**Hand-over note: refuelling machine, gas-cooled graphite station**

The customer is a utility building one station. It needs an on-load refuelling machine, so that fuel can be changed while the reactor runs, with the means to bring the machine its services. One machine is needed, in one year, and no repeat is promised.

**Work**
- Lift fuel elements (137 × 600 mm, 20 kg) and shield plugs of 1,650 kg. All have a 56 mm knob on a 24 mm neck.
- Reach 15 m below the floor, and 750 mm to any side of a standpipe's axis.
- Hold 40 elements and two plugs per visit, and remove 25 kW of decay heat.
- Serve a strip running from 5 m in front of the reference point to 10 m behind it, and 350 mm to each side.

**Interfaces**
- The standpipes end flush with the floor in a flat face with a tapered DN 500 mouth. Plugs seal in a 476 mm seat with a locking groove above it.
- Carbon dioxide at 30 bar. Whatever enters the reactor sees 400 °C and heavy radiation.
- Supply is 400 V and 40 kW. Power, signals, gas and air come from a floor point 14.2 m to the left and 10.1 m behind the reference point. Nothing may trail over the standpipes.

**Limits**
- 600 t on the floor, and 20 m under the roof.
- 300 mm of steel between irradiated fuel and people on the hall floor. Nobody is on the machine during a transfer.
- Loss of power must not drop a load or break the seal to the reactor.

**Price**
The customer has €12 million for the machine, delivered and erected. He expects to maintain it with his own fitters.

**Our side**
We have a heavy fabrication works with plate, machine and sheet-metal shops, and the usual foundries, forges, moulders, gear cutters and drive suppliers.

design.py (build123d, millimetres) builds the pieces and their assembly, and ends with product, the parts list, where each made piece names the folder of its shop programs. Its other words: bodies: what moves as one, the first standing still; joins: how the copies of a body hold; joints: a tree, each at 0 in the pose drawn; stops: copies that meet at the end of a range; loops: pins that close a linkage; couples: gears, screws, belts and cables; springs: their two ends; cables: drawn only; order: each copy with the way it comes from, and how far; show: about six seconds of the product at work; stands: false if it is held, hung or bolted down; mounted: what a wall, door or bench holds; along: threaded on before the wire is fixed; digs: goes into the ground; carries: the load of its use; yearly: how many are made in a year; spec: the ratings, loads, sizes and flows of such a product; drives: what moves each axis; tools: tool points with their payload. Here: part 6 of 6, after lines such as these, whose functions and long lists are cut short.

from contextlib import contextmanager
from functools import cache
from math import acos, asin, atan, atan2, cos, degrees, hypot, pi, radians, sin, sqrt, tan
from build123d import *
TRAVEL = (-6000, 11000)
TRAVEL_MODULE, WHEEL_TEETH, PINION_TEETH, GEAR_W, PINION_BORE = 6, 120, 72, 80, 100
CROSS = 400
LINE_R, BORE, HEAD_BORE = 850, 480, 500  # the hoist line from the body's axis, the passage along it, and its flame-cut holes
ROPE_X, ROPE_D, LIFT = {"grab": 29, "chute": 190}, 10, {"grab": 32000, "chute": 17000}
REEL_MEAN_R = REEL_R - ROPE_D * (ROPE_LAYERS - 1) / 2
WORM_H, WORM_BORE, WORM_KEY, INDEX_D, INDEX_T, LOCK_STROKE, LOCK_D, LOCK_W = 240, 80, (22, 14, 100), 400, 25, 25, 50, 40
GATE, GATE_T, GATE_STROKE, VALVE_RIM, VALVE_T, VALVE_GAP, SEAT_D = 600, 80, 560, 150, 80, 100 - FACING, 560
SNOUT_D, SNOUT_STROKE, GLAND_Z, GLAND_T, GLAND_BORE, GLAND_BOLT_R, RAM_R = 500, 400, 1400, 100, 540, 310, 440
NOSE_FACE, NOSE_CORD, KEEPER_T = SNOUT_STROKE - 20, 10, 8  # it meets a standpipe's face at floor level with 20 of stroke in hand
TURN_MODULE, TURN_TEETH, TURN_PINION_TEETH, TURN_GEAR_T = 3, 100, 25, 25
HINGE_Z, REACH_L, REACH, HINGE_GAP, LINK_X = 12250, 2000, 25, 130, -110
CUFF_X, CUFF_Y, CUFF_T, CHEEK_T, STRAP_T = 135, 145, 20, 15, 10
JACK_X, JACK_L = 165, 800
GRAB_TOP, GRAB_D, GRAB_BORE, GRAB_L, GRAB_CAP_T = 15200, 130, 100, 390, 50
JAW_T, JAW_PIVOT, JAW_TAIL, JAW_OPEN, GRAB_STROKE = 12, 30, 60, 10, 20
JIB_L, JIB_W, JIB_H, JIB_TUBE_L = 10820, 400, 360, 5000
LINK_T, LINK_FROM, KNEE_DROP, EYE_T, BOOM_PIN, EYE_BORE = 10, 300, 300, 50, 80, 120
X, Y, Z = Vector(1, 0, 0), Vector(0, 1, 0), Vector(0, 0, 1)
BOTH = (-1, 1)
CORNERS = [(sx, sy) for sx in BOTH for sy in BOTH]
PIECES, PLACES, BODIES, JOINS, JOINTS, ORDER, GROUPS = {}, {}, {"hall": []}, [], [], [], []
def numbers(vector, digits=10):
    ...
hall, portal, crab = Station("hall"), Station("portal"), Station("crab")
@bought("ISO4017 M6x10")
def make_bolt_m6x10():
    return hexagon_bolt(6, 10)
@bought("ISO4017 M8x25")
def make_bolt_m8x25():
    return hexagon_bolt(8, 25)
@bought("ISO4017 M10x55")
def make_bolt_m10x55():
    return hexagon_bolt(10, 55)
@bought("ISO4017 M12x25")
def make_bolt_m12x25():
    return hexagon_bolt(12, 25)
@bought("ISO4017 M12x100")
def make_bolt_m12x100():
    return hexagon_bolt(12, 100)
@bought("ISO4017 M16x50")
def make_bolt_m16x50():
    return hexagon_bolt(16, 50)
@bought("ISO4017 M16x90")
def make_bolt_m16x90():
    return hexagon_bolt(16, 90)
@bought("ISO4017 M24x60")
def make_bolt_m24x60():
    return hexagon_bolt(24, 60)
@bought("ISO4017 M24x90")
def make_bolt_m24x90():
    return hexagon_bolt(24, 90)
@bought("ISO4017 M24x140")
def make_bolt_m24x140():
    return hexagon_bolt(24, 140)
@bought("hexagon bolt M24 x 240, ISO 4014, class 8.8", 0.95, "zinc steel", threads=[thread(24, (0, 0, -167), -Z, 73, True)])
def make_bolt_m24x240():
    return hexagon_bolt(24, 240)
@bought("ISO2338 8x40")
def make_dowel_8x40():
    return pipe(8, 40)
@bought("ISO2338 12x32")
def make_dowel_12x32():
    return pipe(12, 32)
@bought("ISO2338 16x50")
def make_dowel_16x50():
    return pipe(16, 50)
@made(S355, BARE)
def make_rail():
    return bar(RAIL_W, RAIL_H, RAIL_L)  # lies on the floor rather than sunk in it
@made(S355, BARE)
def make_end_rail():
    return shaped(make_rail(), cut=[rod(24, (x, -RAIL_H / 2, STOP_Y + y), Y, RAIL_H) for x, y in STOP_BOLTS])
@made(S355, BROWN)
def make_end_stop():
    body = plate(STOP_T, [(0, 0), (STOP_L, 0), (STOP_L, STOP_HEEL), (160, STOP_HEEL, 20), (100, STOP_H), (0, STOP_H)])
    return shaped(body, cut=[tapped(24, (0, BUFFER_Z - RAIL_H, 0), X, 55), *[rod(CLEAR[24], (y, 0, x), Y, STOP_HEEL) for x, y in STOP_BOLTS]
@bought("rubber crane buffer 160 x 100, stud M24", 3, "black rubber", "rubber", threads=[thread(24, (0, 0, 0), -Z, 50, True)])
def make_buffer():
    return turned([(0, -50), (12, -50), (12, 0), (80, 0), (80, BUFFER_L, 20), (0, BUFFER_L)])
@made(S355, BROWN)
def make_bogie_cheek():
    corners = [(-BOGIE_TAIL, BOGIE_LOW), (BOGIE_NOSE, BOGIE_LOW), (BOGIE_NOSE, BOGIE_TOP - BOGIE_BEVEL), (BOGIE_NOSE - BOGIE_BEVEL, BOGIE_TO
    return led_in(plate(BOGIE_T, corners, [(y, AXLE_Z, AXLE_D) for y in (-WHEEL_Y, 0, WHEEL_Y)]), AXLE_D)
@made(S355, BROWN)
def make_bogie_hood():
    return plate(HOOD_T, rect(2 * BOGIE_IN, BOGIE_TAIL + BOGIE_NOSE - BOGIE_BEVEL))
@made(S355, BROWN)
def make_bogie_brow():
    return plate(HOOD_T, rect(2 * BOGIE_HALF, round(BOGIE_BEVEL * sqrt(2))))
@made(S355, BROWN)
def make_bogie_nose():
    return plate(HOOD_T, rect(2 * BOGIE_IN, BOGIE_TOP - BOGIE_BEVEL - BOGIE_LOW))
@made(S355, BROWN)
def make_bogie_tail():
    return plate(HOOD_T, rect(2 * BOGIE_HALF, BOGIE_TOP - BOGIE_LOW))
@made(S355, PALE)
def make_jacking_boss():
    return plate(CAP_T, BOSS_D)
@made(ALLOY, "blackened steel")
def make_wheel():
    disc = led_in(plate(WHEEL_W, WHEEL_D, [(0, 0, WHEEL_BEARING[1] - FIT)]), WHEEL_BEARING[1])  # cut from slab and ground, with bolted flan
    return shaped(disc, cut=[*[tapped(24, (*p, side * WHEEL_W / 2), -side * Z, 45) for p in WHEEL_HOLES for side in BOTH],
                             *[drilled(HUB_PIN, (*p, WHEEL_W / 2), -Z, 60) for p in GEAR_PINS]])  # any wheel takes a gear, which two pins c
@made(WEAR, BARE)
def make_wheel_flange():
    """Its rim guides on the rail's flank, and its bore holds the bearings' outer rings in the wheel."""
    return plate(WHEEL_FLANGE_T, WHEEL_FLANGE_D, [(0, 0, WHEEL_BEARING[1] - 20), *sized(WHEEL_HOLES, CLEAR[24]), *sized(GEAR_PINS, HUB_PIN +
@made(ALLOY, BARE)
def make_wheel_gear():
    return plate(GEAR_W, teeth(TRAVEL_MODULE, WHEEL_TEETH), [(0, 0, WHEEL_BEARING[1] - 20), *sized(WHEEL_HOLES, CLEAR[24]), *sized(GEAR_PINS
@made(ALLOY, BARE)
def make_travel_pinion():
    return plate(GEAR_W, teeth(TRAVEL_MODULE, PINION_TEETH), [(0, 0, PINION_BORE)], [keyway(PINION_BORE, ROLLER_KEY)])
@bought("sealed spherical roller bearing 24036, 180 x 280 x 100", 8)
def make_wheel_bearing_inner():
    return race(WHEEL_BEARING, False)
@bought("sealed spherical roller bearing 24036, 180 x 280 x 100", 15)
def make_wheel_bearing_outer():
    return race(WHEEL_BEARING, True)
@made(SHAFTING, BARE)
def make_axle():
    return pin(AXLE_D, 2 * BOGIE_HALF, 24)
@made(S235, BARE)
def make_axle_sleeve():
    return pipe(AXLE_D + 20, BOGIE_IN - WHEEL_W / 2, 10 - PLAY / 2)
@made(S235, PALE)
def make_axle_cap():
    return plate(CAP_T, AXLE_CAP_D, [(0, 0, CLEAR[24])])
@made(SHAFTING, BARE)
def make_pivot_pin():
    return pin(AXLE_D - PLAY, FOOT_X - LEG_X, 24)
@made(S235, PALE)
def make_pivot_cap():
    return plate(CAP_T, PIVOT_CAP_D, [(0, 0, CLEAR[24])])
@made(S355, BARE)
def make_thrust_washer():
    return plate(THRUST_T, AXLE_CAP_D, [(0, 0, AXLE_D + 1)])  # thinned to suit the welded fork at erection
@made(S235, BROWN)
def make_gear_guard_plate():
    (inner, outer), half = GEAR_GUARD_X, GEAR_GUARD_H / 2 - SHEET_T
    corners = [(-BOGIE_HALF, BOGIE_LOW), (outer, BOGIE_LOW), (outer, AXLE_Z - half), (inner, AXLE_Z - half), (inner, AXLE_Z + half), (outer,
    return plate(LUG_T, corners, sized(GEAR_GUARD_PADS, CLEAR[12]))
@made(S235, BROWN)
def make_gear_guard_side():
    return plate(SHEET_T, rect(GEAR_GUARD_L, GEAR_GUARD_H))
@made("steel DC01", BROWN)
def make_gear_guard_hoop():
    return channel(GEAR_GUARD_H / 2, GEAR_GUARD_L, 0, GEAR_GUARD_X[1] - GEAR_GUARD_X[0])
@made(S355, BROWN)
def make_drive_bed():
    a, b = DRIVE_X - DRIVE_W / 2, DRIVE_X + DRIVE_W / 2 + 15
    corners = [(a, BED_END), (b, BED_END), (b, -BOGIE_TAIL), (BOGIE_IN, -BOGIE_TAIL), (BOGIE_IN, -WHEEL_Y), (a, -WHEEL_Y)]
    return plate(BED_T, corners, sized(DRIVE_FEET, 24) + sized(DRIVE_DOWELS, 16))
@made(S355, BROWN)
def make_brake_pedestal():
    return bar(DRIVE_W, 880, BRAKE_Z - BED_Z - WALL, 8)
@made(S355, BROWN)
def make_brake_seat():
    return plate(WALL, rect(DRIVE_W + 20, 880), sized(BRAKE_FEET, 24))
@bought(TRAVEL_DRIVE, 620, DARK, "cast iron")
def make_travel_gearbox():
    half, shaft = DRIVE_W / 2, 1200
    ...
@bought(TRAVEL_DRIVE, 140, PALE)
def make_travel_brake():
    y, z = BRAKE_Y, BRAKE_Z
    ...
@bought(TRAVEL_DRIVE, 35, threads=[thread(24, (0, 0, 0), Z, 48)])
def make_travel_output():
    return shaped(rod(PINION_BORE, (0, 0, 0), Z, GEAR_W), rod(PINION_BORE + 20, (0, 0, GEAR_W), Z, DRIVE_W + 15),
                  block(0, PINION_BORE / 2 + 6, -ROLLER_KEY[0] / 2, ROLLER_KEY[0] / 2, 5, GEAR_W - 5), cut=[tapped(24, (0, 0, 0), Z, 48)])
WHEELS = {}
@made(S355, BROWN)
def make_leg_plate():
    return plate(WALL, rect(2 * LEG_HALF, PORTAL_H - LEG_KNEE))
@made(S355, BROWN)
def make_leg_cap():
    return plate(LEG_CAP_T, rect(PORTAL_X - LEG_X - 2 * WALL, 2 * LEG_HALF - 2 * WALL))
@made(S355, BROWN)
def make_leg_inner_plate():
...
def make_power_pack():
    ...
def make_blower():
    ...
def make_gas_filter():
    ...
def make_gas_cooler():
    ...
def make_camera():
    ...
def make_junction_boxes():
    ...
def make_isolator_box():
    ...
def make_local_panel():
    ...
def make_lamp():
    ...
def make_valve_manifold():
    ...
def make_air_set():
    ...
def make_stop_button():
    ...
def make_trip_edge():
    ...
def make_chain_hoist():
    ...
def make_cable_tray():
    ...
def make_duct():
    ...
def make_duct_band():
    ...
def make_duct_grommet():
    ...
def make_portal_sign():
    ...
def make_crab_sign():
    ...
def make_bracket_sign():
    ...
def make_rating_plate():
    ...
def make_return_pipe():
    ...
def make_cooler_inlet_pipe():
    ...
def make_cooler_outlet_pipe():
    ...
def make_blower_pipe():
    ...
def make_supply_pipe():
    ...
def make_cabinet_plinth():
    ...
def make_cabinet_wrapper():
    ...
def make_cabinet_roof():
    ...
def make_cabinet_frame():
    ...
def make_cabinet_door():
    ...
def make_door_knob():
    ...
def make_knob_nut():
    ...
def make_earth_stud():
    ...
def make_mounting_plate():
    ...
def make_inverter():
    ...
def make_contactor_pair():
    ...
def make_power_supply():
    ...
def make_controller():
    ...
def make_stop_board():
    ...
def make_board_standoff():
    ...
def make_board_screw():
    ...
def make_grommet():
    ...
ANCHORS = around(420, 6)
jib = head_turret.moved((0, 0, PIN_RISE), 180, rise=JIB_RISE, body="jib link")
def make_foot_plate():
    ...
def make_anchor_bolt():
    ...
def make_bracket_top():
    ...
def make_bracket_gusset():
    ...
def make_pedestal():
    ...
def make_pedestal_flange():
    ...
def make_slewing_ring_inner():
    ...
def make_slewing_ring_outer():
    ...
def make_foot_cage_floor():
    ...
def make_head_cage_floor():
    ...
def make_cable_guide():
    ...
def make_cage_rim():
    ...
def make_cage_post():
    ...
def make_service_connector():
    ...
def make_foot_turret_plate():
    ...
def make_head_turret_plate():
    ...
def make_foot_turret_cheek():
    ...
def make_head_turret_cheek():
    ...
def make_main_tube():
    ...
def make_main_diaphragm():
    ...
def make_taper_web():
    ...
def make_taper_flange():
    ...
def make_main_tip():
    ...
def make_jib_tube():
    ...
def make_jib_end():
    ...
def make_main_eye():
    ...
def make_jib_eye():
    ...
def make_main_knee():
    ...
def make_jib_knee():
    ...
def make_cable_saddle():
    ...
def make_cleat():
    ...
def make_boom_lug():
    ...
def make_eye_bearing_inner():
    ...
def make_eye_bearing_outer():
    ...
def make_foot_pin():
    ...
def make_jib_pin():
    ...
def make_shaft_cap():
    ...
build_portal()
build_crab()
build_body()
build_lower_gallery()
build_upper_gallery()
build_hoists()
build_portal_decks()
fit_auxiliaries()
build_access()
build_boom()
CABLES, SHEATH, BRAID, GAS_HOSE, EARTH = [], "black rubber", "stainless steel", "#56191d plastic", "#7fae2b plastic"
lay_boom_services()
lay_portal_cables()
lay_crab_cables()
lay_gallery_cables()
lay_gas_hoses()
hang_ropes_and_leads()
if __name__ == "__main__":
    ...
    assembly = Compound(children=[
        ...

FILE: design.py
        *[place * make_turn_bearing_inner() for place in PLACES["Turn bearing inner"]],  # Turn bearing inner
        *[place * make_turn_bearing_outer() for place in PLACES["Turn bearing outer"]],  # Turn bearing outer
        *[place * make_turn_gear() for place in PLACES["Turn gear"]],  # Turn gear
        *[place * make_turn_pinion() for place in PLACES["Turn pinion"]],  # Turn pinion
        *[place * make_turn_gear_motor() for place in PLACES["Turn gear motor"]],  # Turn gear motor
        *[place * make_turn_output() for place in PLACES["Turn output"]],  # Turn output
        *[place * make_pinion_washer() for place in PLACES["Pinion washer"]],  # Pinion washer
        *[place * make_chute_tube() for place in PLACES["Chute tube"]],  # Chute tube
        *[place * make_chute_middle_tube() for place in PLACES["Chute middle tube"]],  # Chute middle tube
        *[place * make_chute_lip() for place in PLACES["Chute lip"]],  # Chute lip
        *[place * make_chute_mouth() for place in PLACES["Chute mouth"]],  # Chute mouth
        *[place * make_slotted_tube() for place in PLACES["Slotted tube"]],  # Slotted tube
        *[place * make_mast_ring() for place in PLACES["Mast ring"]],  # Mast ring
        *[place * make_cuff() for place in PLACES["Cuff"]],  # Cuff
        *[place * make_hinge_cuff() for place in PLACES["Hinge cuff"]],  # Hinge cuff
        *[place * make_hinge_cheek() for place in PLACES["Hinge cheek"]],  # Hinge cheek
        *[place * make_parallel_link() for place in PLACES["Parallel link"]],  # Parallel link
        *[place * make_jack_lug() for place in PLACES["Jack lug"]],  # Jack lug
        *[place * make_rod_lug() for place in PLACES["Rod lug"]],  # Rod lug
        *[place * make_short_shoulder_screw() for place in PLACES["Short shoulder screw"]],  # Short shoulder screw
        *[place * make_hinge_screw() for place in PLACES["Hinge screw"]],  # Hinge screw
        *[place * make_long_shoulder_screw() for place in PLACES["Long shoulder screw"]],  # Long shoulder screw
        *[place * make_lock_nut() for place in PLACES["Lock nut"]],  # Lock nut
        *[place * make_reach_jack() for place in PLACES["Reach jack"]],  # Reach jack
        *[place * make_reach_rod() for place in PLACES["Reach rod"]],  # Reach rod
        *[place * make_rope_socket() for place in PLACES["Rope socket"]],  # Rope socket
        *[place * make_load_cell() for place in PLACES["Load cell"]],  # Load cell
        *[place * make_rocker() for place in PLACES["Rocker"]],  # Rocker
        *[place * make_rocker_cheek() for place in PLACES["Rocker cheek"]],  # Rocker cheek
        *[place * make_grab_cap() for place in PLACES["Grab cap"]],  # Grab cap
        *[place * make_grab_barrel() for place in PLACES["Grab barrel"]],  # Grab barrel
        *[place * make_grab_horn() for place in PLACES["Grab horn"]],  # Grab horn
        *[place * make_grab_solenoid() for place in PLACES["Grab solenoid"]],  # Grab solenoid
        *[place * make_grab_plunger() for place in PLACES["Grab plunger"]],  # Grab plunger
        *[place * make_grab_spring() for place in PLACES["Grab spring"]],  # Grab spring
        *[place * make_grab_clevis() for place in PLACES["Grab clevis"]],  # Grab clevis
        *[place * make_grab_jaw() for place in PLACES["Grab jaw"]],  # Grab jaw
        *[place * make_cap_pin() for place in PLACES["Cap pin"]],  # Cap pin
        *[place * make_jaw_pin() for place in PLACES["Jaw pin"]],  # Jaw pin
        *[place * make_housing_neck() for place in PLACES["Housing neck"]],  # Housing neck
        *[place * make_housing_base() for place in PLACES["Housing base"]],  # Housing base
        *[place * make_housing_shell() for place in PLACES["Housing shell"]],  # Housing shell
        *[place * make_housing_flange() for place in PLACES["Housing flange"]],  # Housing flange
        *[place * make_lid_gasket() for place in PLACES["Lid gasket"]],  # Lid gasket
        *[place * make_housing_lid() for place in PLACES["Housing lid"]],  # Housing lid
        *[place * make_closure_bolt() for place in PLACES["Closure bolt"]],  # Closure bolt
        *[place * make_feedthrough() for place in PLACES["Feedthrough"]],  # Feedthrough
        *[place * make_lead_reel() for place in PLACES["Lead reel"]],  # Lead reel
        *[place * make_winch_nozzle() for place in PLACES["Winch nozzle"]],  # Winch nozzle
        *[place * make_winch_seal() for place in PLACES["Winch seal"]],  # Winch seal
        *[place * make_backing_ring() for place in PLACES["Backing ring"]],  # Backing ring
        *[place * make_winch_bearing_inner() for place in PLACES["Winch bearing inner"]],  # Winch bearing inner
        *[place * make_winch_bearing_outer() for place in PLACES["Winch bearing outer"]],  # Winch bearing outer
        *[place * make_winch_shaft() for place in PLACES["Winch shaft"]],  # Winch shaft
        *[place * make_rope_reel() for place in PLACES["Rope reel"]],  # Rope reel
        *[place * make_spooling_shell() for place in PLACES["Spooling shell"]],  # Spooling shell
        *[place * make_wound_rope() for place in PLACES["Wound rope"]],  # Wound rope
        *[place * make_hoist_gear_motor() for place in PLACES["Hoist gear motor"]],  # Hoist gear motor
        *[place * make_hoist_output() for place in PLACES["Hoist output"]],  # Hoist output
        *[place * make_hoist_brake() for place in PLACES["Hoist brake"]],  # Hoist brake
        *[place * make_hoist_brake_hub() for place in PLACES["Hoist brake hub"]],  # Hoist brake hub
        *[place * make_hub_pin() for place in PLACES["Hub pin"]],  # Hub pin
        *[place * make_end_fascia() for place in PLACES["End fascia"]],  # End fascia
        *[place * make_notched_fascia() for place in PLACES["Notched fascia"]],  # Notched fascia
        *[place * make_side_fascia() for place in PLACES["Side fascia"]],  # Side fascia
        *[place * make_gallery_joist() for place in PLACES["Gallery joist"]],  # Gallery joist
        *[place * make_ring_joist() for place in PLACES["Ring joist"]],  # Ring joist
        *[place * make_lower_side_bracket() for place in PLACES["Lower side bracket"]],  # Lower side bracket
        *[place * make_lower_corner_bracket() for place in PLACES["Lower corner bracket"]],  # Lower corner bracket
        *[place * make_upper_side_bracket() for place in PLACES["Upper side bracket"]],  # Upper side bracket
        *[place * make_upper_corner_bracket() for place in PLACES["Upper corner bracket"]],  # Upper corner bracket
        *[place * make_lower_soffit() for place in PLACES["Lower soffit"]],  # Lower soffit
        *[place * make_upper_soffit() for place in PLACES["Upper soffit"]],  # Upper soffit
        *[place * make_lower_hatch_soffit() for place in PLACES["Lower hatch soffit"]],  # Lower hatch soffit
        *[place * make_upper_hatch_soffit() for place in PLACES["Upper hatch soffit"]],  # Upper hatch soffit
        *[place * make_hatch_cover() for place in PLACES["Hatch cover"]],  # Hatch cover
        *[place * make_hatch_rim() for place in PLACES["Hatch rim"]],  # Hatch rim
        *[place * make_corner_soffit() for place in PLACES["Corner soffit"]],  # Corner soffit
        *[place * make_walk_plate() for place in PLACES["Walk plate"]],  # Walk plate
        *[place * make_hatch_plate() for place in PLACES["Hatch plate"]],  # Hatch plate
        *[place * make_lower_spandrel() for place in PLACES["Lower spandrel"]],  # Lower spandrel
        *[place * make_upper_spandrel() for place in PLACES["Upper spandrel"]],  # Upper spandrel
        *[place * make_overhang_plate() for place in PLACES["Overhang plate"]],  # Overhang plate
        *[place * make_notched_plate() for place in PLACES["Notched plate"]],  # Notched plate
        *[place * make_notch_liner() for place in PLACES["Notch liner"]],  # Notch liner
        *[place * make_guard_post() for place in PLACES["Guard post"]],  # Guard post
        *[place * make_end_guard_rail() for place in PLACES["End guard rail"]],  # End guard rail
        *[place * make_short_guard_rail() for place in PLACES["Short guard rail"]],  # Short guard rail
        *[place * make_side_guard_rail() for place in PLACES["Side guard rail"]],  # Side guard rail
        *[place * make_mesh_panel() for place in PLACES["Mesh panel"]],  # Mesh panel
        *[place * make_loading_guard() for place in PLACES["Loading guard"]],  # Loading guard
        *[place * make_gate_post() for place in PLACES["Gate post"]],  # Gate post
        *[place * make_gate_head() for place in PLACES["Gate head"]],  # Gate head
        *[place * make_tub_front() for place in PLACES["Tub front"]],  # Tub front
        *[place * make_tub_floor() for place in PLACES["Tub floor"]],  # Tub floor
        *[place * make_tub_side() for place in PLACES["Tub side"]],  # Tub side
        *[place * make_stanchion() for place in PLACES["Stanchion"]],  # Stanchion
        *[place * make_low_stanchion() for place in PLACES["Low stanchion"]],  # Low stanchion
        *[place * make_rail_loop() for place in PLACES["Rail loop"]],  # Rail loop
        *[place * make_dark_rail_loop() for place in PLACES["Dark rail loop"]],  # Dark rail loop
        *[place * make_dark_stanchion() for place in PLACES["Dark stanchion"]],  # Dark stanchion
        *[place * make_tube_cap() for place in PLACES["Tube cap"]],  # Tube cap
        *[place * make_square_cap() for place in PLACES["Square cap"]],  # Square cap
        *[place * make_bumper_cap() for place in PLACES["Bumper cap"]],  # Bumper cap
        *[place * make_toe_board() for place in PLACES["Toe board"]],  # Toe board
        *[place * make_end_handrail() for place in PLACES["End handrail"]],  # End handrail
        *[place * make_end_knee_rail() for place in PLACES["End knee rail"]],  # End knee rail
        *[place * make_side_handrail() for place in PLACES["Side handrail"]],  # Side handrail
        *[place * make_side_knee_rail() for place in PLACES["Side knee rail"]],  # Side knee rail
        *[place * make_end_deck_beam() for place in PLACES["End deck beam"]],  # End deck beam
        *[place * make_short_joist() for place in PLACES["Short joist"]],  # Short joist
        *[place * make_end_deck_plate() for place in PLACES["End deck plate"]],  # End deck plate
        *[place * make_side_deck_beam() for place in PLACES["Side deck beam"]],  # Side deck beam
        *[place * make_side_deck_plate() for place in PLACES["Side deck plate"]],  # Side deck plate
        *[place * make_ladder_stile() for place in PLACES["Ladder stile"]],  # Ladder stile
        *[place * make_rung() for place in PLACES["Rung"]],  # Rung
        *[place * make_tall_stile() for place in PLACES["Tall stile"]],  # Tall stile
        *[place * make_portal_stile() for place in PLACES["Portal stile"]],  # Portal stile
        *[place * make_ladder_stay() for place in PLACES["Ladder stay"]],  # Ladder stay
        *[place * make_crab_stile() for place in PLACES["Crab stile"]],  # Crab stile
        *[place * make_cage_hoop() for place in PLACES["Cage hoop"]],  # Cage hoop
        *[place * make_cage_strap() for place in PLACES["Cage strap"]],  # Cage strap
        *[place * make_bumper_bar() for place in PLACES["Bumper bar"]],  # Bumper bar
        *[place * make_bumper_back() for place in PLACES["Bumper back"]],  # Bumper back
        *[place * make_bumper_rung() for place in PLACES["Bumper rung"]],  # Bumper rung
        *[place * make_bumper_arm() for place in PLACES["Bumper arm"]],  # Bumper arm
        *[place * make_perch_beam() for place in PLACES["Perch beam"]],  # Perch beam
        *[place * make_perch_plate() for place in PLACES["Perch plate"]],  # Perch plate
        *[place * make_runway() for place in PLACES["Runway"]],  # Runway
        *[place * make_runway_arm() for place in PLACES["Runway arm"]],  # Runway arm
        *[place * make_runway_stay() for place in PLACES["Runway stay"]],  # Runway stay
        *[place * make_step_plate() for place in PLACES["Step plate"]],  # Step plate
        *[place * make_step_hoop() for place in PLACES["Step hoop"]],  # Step hoop
        *[place * make_bedplate() for place in PLACES["Bedplate"]],  # Bedplate
        *[place * make_pad() for place in PLACES["Pad"]],  # Pad
        *[place * make_cooler_bed() for place in PLACES["Cooler bed"]],  # Cooler bed
        *[place * make_drive_cubicle() for place in PLACES["Drive cubicle"]],  # Drive cubicle
        *[place * make_relay_cubicle() for place in PLACES["Relay cubicle"]],  # Relay cubicle
        *[place * make_braking_resistor() for place in PLACES["Braking resistor"]],  # Braking resistor
        *[place * make_incomer_cubicle() for place in PLACES["Incomer cubicle"]],  # Incomer cubicle
        *[place * make_terminal_chest() for place in PLACES["Terminal chest"]],  # Terminal chest
        *[place * make_instrument_cubicle() for place in PLACES["Instrument cubicle"]],  # Instrument cubicle
        *[place * make_gas_panel() for place in PLACES["Gas panel"]],  # Gas panel
        *[place * make_power_pack() for place in PLACES["Power pack"]],  # Power pack
        *[place * make_blower() for place in PLACES["Blower"]],  # Blower
        *[place * make_gas_filter() for place in PLACES["Gas filter"]],  # Gas filter
        *[place * make_gas_cooler() for place in PLACES["Gas cooler"]],  # Gas cooler

        *[place * make_camera() for place in PLACES["Camera"]],  # Camera
        *[place * make_junction_boxes() for place in PLACES["Junction boxes"]],  # Junction boxes
        *[place * make_isolator_box() for place in PLACES["Isolator box"]],  # Isolator box
        *[place * make_local_panel() for place in PLACES["Local panel"]],  # Local panel
        *[place * make_lamp() for place in PLACES["Lamp"]],  # Lamp
        *[place * make_valve_manifold() for place in PLACES["Valve manifold"]],  # Valve manifold
        *[place * make_air_set() for place in PLACES["Air set"]],  # Air set
        *[place * make_stop_button() for place in PLACES["Stop button"]],  # Stop button
        *[place * make_trip_edge() for place in PLACES["Trip edge"]],  # Trip edge
        *[place * make_chain_hoist() for place in PLACES["Chain hoist"]],  # Chain hoist
        *[place * make_cable_tray() for place in PLACES["Cable tray"]],  # Cable tray
        *[place * make_duct() for place in PLACES["Duct"]],  # Duct
        *[place * make_duct_band() for place in PLACES["Duct band"]],  # Duct band
        *[place * make_duct_grommet() for place in PLACES["Duct grommet"]],  # Duct grommet
        *[place * make_portal_sign() for place in PLACES["Portal sign"]],  # Portal sign
        *[place * make_crab_sign() for place in PLACES["Crab sign"]],  # Crab sign
        *[place * make_bracket_sign() for place in PLACES["Bracket sign"]],  # Bracket sign
        *[place * make_rating_plate() for place in PLACES["Rating plate"]],  # Rating plate
        *[place * make_return_pipe() for place in PLACES["Return pipe"]],  # Return pipe
        *[place * make_cooler_inlet_pipe() for place in PLACES["Cooler inlet pipe"]],  # Cooler inlet pipe
        *[place * make_cooler_outlet_pipe() for place in PLACES["Cooler outlet pipe"]],  # Cooler outlet pipe
        *[place * make_blower_pipe() for place in PLACES["Blower pipe"]],  # Blower pipe
        *[place * make_supply_pipe() for place in PLACES["Supply pipe"]],  # Supply pipe
        *[place * make_cabinet_plinth() for place in PLACES["Cabinet plinth"]],  # Cabinet plinth
        *[place * make_cabinet_wrapper() for place in PLACES["Cabinet wrapper"]],  # Cabinet wrapper
        *[place * make_cabinet_roof() for place in PLACES["Cabinet roof"]],  # Cabinet roof
        *[place * make_cabinet_frame() for place in PLACES["Cabinet frame"]],  # Cabinet frame
        *[place * make_cabinet_door() for place in PLACES["Cabinet door"]],  # Cabinet door
        *[place * make_door_knob() for place in PLACES["Door knob"]],  # Door knob
        *[place * make_knob_nut() for place in PLACES["Knob nut"]],  # Knob nut
        *[place * make_earth_stud() for place in PLACES["Earth stud"]],  # Earth stud
        *[place * make_mounting_plate() for place in PLACES["Mounting plate"]],  # Mounting plate
        *[place * make_inverter() for place in PLACES["Inverter"]],  # Inverter
        *[place * make_contactor_pair() for place in PLACES["Contactor pair"]],  # Contactor pair
        *[place * make_power_supply() for place in PLACES["Power supply"]],  # Power supply
        *[place * make_controller() for place in PLACES["Controller"]],  # Controller
        *[place * make_stop_board() for place in PLACES["Stop board"]],  # Stop board
        *[place * make_board_standoff() for place in PLACES["Board standoff"]],  # Board standoff
        *[place * make_board_screw() for place in PLACES["Board screw"]],  # Board screw
        *[place * make_grommet() for place in PLACES["Grommet"]],  # Grommet
        *[place * make_foot_plate() for place in PLACES["Foot plate"]],  # Foot plate
        *[place * make_anchor_bolt() for place in PLACES["Anchor bolt"]],  # Anchor bolt
        *[place * make_bracket_top() for place in PLACES["Bracket top"]],  # Bracket top
        *[place * make_bracket_gusset() for place in PLACES["Bracket gusset"]],  # Bracket gusset
        *[place * make_pedestal() for place in PLACES["Pedestal"]],  # Pedestal
        *[place * make_pedestal_flange() for place in PLACES["Pedestal flange"]],  # Pedestal flange
        *[place * make_slewing_ring_inner() for place in PLACES["Slewing ring inner"]],  # Slewing ring inner
        *[place * make_slewing_ring_outer() for place in PLACES["Slewing ring outer"]],  # Slewing ring outer
        *[place * make_foot_cage_floor() for place in PLACES["Foot cage floor"]],  # Foot cage floor
        *[place * make_head_cage_floor() for place in PLACES["Head cage floor"]],  # Head cage floor
        *[place * make_cable_guide() for place in PLACES["Cable guide"]],  # Cable guide
        *[place * make_cage_rim() for place in PLACES["Cage rim"]],  # Cage rim
        *[place * make_cage_post() for place in PLACES["Cage post"]],  # Cage post
        *[place * make_service_connector() for place in PLACES["Service connector"]],  # Service connector
        *[place * make_foot_turret_plate() for place in PLACES["Foot turret plate"]],  # Foot turret plate
        *[place * make_head_turret_plate() for place in PLACES["Head turret plate"]],  # Head turret plate
        *[place * make_foot_turret_cheek() for place in PLACES["Foot turret cheek"]],  # Foot turret cheek
        *[place * make_head_turret_cheek() for place in PLACES["Head turret cheek"]],  # Head turret cheek
        *[place * make_main_tube() for place in PLACES["Main tube"]],  # Main tube
        *[place * make_main_diaphragm() for place in PLACES["Main diaphragm"]],  # Main diaphragm
        *[place * make_taper_web() for place in PLACES["Taper web"]],  # Taper web
        *[place * make_taper_flange() for place in PLACES["Taper flange"]],  # Taper flange
        *[place * make_main_tip() for place in PLACES["Main tip"]],  # Main tip
        *[place * make_jib_tube() for place in PLACES["Jib tube"]],  # Jib tube
        *[place * make_jib_end() for place in PLACES["Jib end"]],  # Jib end
        *[place * make_main_eye() for place in PLACES["Main eye"]],  # Main eye
        *[place * make_jib_eye() for place in PLACES["Jib eye"]],  # Jib eye
        *[place * make_main_knee() for place in PLACES["Main knee"]],  # Main knee
        *[place * make_jib_knee() for place in PLACES["Jib knee"]],  # Jib knee
        *[place * make_cable_saddle() for place in PLACES["Cable saddle"]],  # Cable saddle
        *[place * make_cleat() for place in PLACES["Cleat"]],  # Cleat
        *[place * make_boom_lug() for place in PLACES["Boom lug"]],  # Boom lug
        *[place * make_eye_bearing_inner() for place in PLACES["Eye bearing inner"]],  # Eye bearing inner
        *[place * make_eye_bearing_outer() for place in PLACES["Eye bearing outer"]],  # Eye bearing outer
        *[place * make_foot_pin() for place in PLACES["Foot pin"]],  # Foot pin
        *[place * make_jib_pin() for place in PLACES["Jib pin"]],  # Jib pin
        *[place * make_shaft_cap() for place in PLACES["Shaft cap"]],  # Shaft cap
    ])

REEL_RATIO = radians(REEL_MEAN_R)  # mm of rope a degree; the outer layer gives 11% more and the inner 11% less
PAYLOAD = 1650  # kg, a shield plug
ANCHOR_BOLTS = [f"Anchor bolt-{k + 1}" for k in range(len(ANCHORS))]
JAW_WAY = Vector(JAW_SLOT[1]) - Vector(JAW_SLOT[0])

product = {
    "name": "On-load refuelling machine with service boom",
    "yearly": 1,

    "pieces": PIECES,
    "bodies": BODIES,
    "joins": JOINS,  # welds are arc welds: fillets, and bevelled butts in plate over 6 thick
    "joints": JOINTS,
    "order": ORDER,
    "stops": [
        {"joint": "travel", "at": TRAVEL[0], "between": ["Bogie nose-1", "Buffer-1"]},
        {"joint": "travel", "at": TRAVEL[1], "between": ["Bogie nose-2", "Buffer-2"]},
        {"joint": "cross travel", "at": CROSS, "between": ["Crab roller-1", "Cross stop-1"]},
        {"joint": "cross travel", "at": -CROSS, "between": ["Crab roller-3", "Cross stop-2"]},
        *[{"joint": "rocker", "at": side * ROCKER_SWING, "between": ["Rocker-1", "Grab cap-1"]} for side in BOTH],
        *[{"joint": joint, "at": at, "between": pair} for joint, stroke, pair in (
            ("valve", GATE_STROKE, ["Gate-1", "Valve frame-1"]),
            ("snout", SNOUT_STROKE, ["Ram rod-1", "Ram barrel-1"]),
            ("magazine lock", LOCK_STROKE, ["Lock bolt-1", "Lock solenoid-1"]),
            ("grab", GRAB_STROKE, ["Grab plunger-1", "Grab solenoid-1"])) for at in (0, stroke)]],
    "loops": [
        *[{"between": ["jib link", "head turret"], "at": numbers(jib.point((0, sy * (JIB_W + EYE_T) / 2, 0))), "axis": numbers(jib.way(Y))} for sy in BOTH],
        *[{"between": [link, "chute foot"], "at": [LINK_X, sy * CUFF_Y - LINE_R, HINGE_Z - REACH_L], "axis": [0, 1, 0]} for sy, link in zip(BOTH, ("front link", "back link"))],
        {"between": ["jack rod", "chute middle"], "at": [JACK_X, -LINE_R, HINGE_Z], "axis": [0, 1, 0]},
        *[{"between": [jaw, "plunger"], "type": "slot", "at": [0, -LINE_R, GRAB_TOP + JAW_Z + JAW_TAIL], "axis": [0, 1, 0], "along": [side * JAW_WAY.X, 0, JAW_WAY.Y]}
          for side, jaw in zip(BOTH, ("left jaw", "right jaw"))]],
    "couples": [
        *[{"follows": name, "drive": "travel", "between": [wheel, f"Rail-{rail}"], "friction": True} for (name, wheel), rail in zip(WHEELS.items(), (1, 1, 2, 2, 4, 4, 5, 5))],
        *[{"follows": f"pinion {k}", "drive": f"wheel {2 * k - 1}", "ratio": -WHEEL_TEETH / PINION_TEETH, "between": [f"Travel pinion-{n}", f"Wheel gear-{n}"]} for n, k in ((1, 1), (2, 3))],
        *[{"follows": f"roller {k}", "drive": "cross travel", "between": [f"Crab roller-{k}", f"{CROSS_RAILS[sy]}-{1 + (sx > 0)}"], "friction": True} for k, (sx, sy) in enumerate(CORNERS, 1)],
        {"follows": "turn pinion", "drive": "chute turn", "ratio": -TURN_TEETH / TURN_PINION_TEETH, "between": ["Turn pinion-1", "Turn gear-1"]},
        {"follows": "chute hoist", "drive": "chute winch", "ratio": REEL_RATIO, "drum": "Rope reel-2"},
        {"follows": "grab hoist", "drive": "grab winch", "ratio": REEL_RATIO, "drum": "Rope reel-4"}],
    "springs": [{"copy": "Grab spring-1", "from": ["plunger", [0, -LINE_R, GRAB_TOP + CLEVIS_Z]], "to": ["grab", [0, -LINE_R, GRAB_TOP + CLEVIS_Z + SPRING_L]]}],
    "drives": [
        {"joint": "travel", "by": ["Travel gearbox-1", "Travel output-1"], "rated": 70000, "peak": 105000, "speed": 100, "brake": True},  # both units: 2 x 8400 N m x 120 / 72 on wheels of R400
        {"joint": "cross travel", "by": ["Cross gear motor-1", "Cross output-1"], "rated": 70000, "peak": 105000, "speed": 8, "brake": True},  # all four units: 4 x 3500 N m on rollers of R200
        {"joint": "snout", "by": ["Ram barrel-1", "Ram rod-1"], "rated": 145000, "peak": 149000, "speed": 8, "brake": True},  # all three rams
        {"joint": "valve", "by": ["Valve jack-1", "Valve spindle-1"], "rated": 20000, "peak": 30000, "speed": 15, "brake": True},
        {"joint": "magazine", "by": ["Magazine gear motor-1", "Magazine output-1"], "rated": 3000, "peak": 4500, "speed": 3, "brake": True},
        {"joint": "magazine lock", "by": ["Lock solenoid-1", "Lock bolt-1"], "rated": 80, "peak": 120, "speed": 100},
        {"joint": "chute winch", "by": ["Hoist gear motor-1", "Hoist output-1"], "rated": 3500, "peak": 5200, "speed": 114, "brake": True},
        {"joint": "grab winch", "by": ["Hoist gear motor-2", "Hoist output-2"], "rated": 3500, "peak": 5200, "speed": 114, "brake": True},
        {"joint": "chute turn", "by": ["Turn gear motor-1", "Turn output-1"], "rated": 160, "peak": 240, "speed": 10, "brake": True},
        {"joint": "chute reach", "by": ["Reach jack-1", "Reach rod-1"], "rated": 1450, "peak": 1490, "speed": 1},
        {"joint": "grab", "by": ["Grab solenoid-1", "Grab plunger-1"], "rated": 150, "peak": 200, "speed": 100}],
    "tools": [{"on": "Grab barrel-1", "at": [0, -LINE_R, GRAB_TOP + JAW_Z + HOOK_Z], "payload_kg": PAYLOAD}],
    # Supply rails
    #   400 V three-phase and earth, 125 A, from the station's backed-up board: service connector, 45 mm cable (5 x 35 mm2) over the boom, terminal chest and
    #     incomer on the crab. From there 63 A by the hanging leads, duct and isolator (5 x 10 mm2) to the portal's cabinet, and 80 A by the riser (5 x 16 mm2).
    #   24 V, 40 A, buffered: power supply in the cabinet, fed from the isolator ahead of the contactors. It goes up with the signals and the stop chain
    #     in the hanging leads and in the riser's second cable (25 mm: 2 x 10 mm2 and 12 screened pairs).
    #   230 V, 4 A, unearthed: isolating transformer in drive cubicle 7, for grab and chute. 230 V, 2 A: lamps.
    # Load, rated / peak current        driver                      cable, with cores for brake, encoder and switches
    #   2 travel motors, 9 / 14 A       inverters in the cabinet    20 mm, 2.5 mm2; 10 mm to their braking resistors
    #   4 cross motors, 0.6 / 1 A       incomer cubicle             14 mm, 1.5 mm2, by the terminal chest
    #   valve jack, 2 / 3 A             incomer cubicle             16 mm, 1.5 mm2
    #   power pack, 4.7 / 30 A          incomer cubicle             14 mm, 2.5 mm2; two 16 mm hoses go on to the rams
    #   rams' transducers and switches  incomer cubicle             10 mm, and 8 mm from ram to ram
    #   root valve, 24 V 1.5 A          incomer cubicle             8 mm
    #   camera, 24 V 2 A                incomer cubicle             10 mm
    #   2 blowers, 11 / 16 A            drive cubicles 2 and 3      16 mm, 2.5 mm2
    #   2 hoist motors, 15 / 23 A       drive cubicle 7             22 mm, 4 mm2
    #   2 hoist brakes, 24 V 6 A        drive cubicle 6             12 mm, 1.5 mm2, with resolver and overspeed switch
    #   magazine motor, 1.1 / 1.7 A     drive cubicle 7             14 mm, 1.5 mm2; its lock, 24 V 2 A, 8 mm
    #   grab solenoid, 230 V 0.3 A      drive cubicle 7             14 mm, 24 x 0.5 mm2, by feedthrough and reel: 14 cores used, 2 V lost; 3 mm on to each load cell
    #   chute motors, 230 V 0.5 / 0.8 A drive cubicle 7             the like: 23 cores used, 4 V lost; a coiled 9 mm lead on to the jack
    #   4 relay cubicles, 24 V 1 A      controller                  14 mm, one to each pair
    #   4 gas valves, 24 V 1 A          relay cubicle 1             12 mm to the manifold
    #   local panel, 24 V 0.5 A         drive cubicle 4             12 mm
    #   7 stop buttons, 4 trip edges    stop board, two channels    8 and 6 mm, in series, by the controller's terminals
    # Each channel holds one contactor of the pair, by a 5 mm lead, and one ahead of the axis drivers in the incomer and in drive cubicle 7.
    # A stop leaves the blowers, the 24 V supply and the instruments running.
    # Earth: every 400 V and 230 V cable has its earth core; each mounting plate and door of the cabinet has a stud and a 6 mm lead.
    # Encoders, resolvers, load cells and switches end at their drivers' cubicles, which report to the controller. Every driver trips on overload, and
    # every brake but the reach jack's is set by springs. The gate opens only with the nose seated, and nothing travels until the snout is up.
    "cables": CABLES,
    "show": [
        {"move": {"travel": 9000, "cross travel": CROSS}, "seconds": 2.2},
        {"move": {"snout": NOSE_FACE, "magazine lock": LOCK_STROKE}, "seconds": 0.5},
        {"move": {"valve": GATE_STROKE, "magazine": 120}, "seconds": 0.5},
        {"move": {"magazine": 0}, "seconds": 0.5},
        {"move": {"chute winch": LIFT["chute"] / REEL_RATIO, "chute turn": 180, "magazine lock": 0}, "seconds": 1.2},
        {"move": {"chute reach": REACH}, "seconds": 0.7},
        {"move": {"grab winch": 19000 / REEL_RATIO}, "seconds": 1},
        {"move": {"grab": GRAB_STROKE}, "seconds": 0.3},
        {"move": {"grab winch": 8000 / REEL_RATIO, "grab": 0}, "seconds": 0.7}],
    "stands": False,
    "mounted": [*[f"{name}-{k + 1}" for name in ("Rail", "End rail") for k in range(len(PLACES[name]))], "Foot plate-1", *ANCHOR_BOLTS],
    "digs": [copy for body in ("snout", "chute", "mast", "chute middle", "chute foot", "front link", "back link", "jack", "jack rod", "turn pinion", "grab", "plunger", "left jaw", "right jaw", "rocker", "left cell", "right cell")
             for copy in BODIES[body]],  # what goes down into the reactor's standpipe
    "carries": [{"on": ["Grab jaw-1", "Grab jaw-2"], "newtons": round(9.81 * PAYLOAD)}],
    "spec": {"grams": 480e6,
             "volts": 400, "watts": 40000, "loads": [{"in": shell, "bar": 30} for shell in ("Vessel shell-1", "Housing shell-1", "Snout sliding tube-1")]},
}
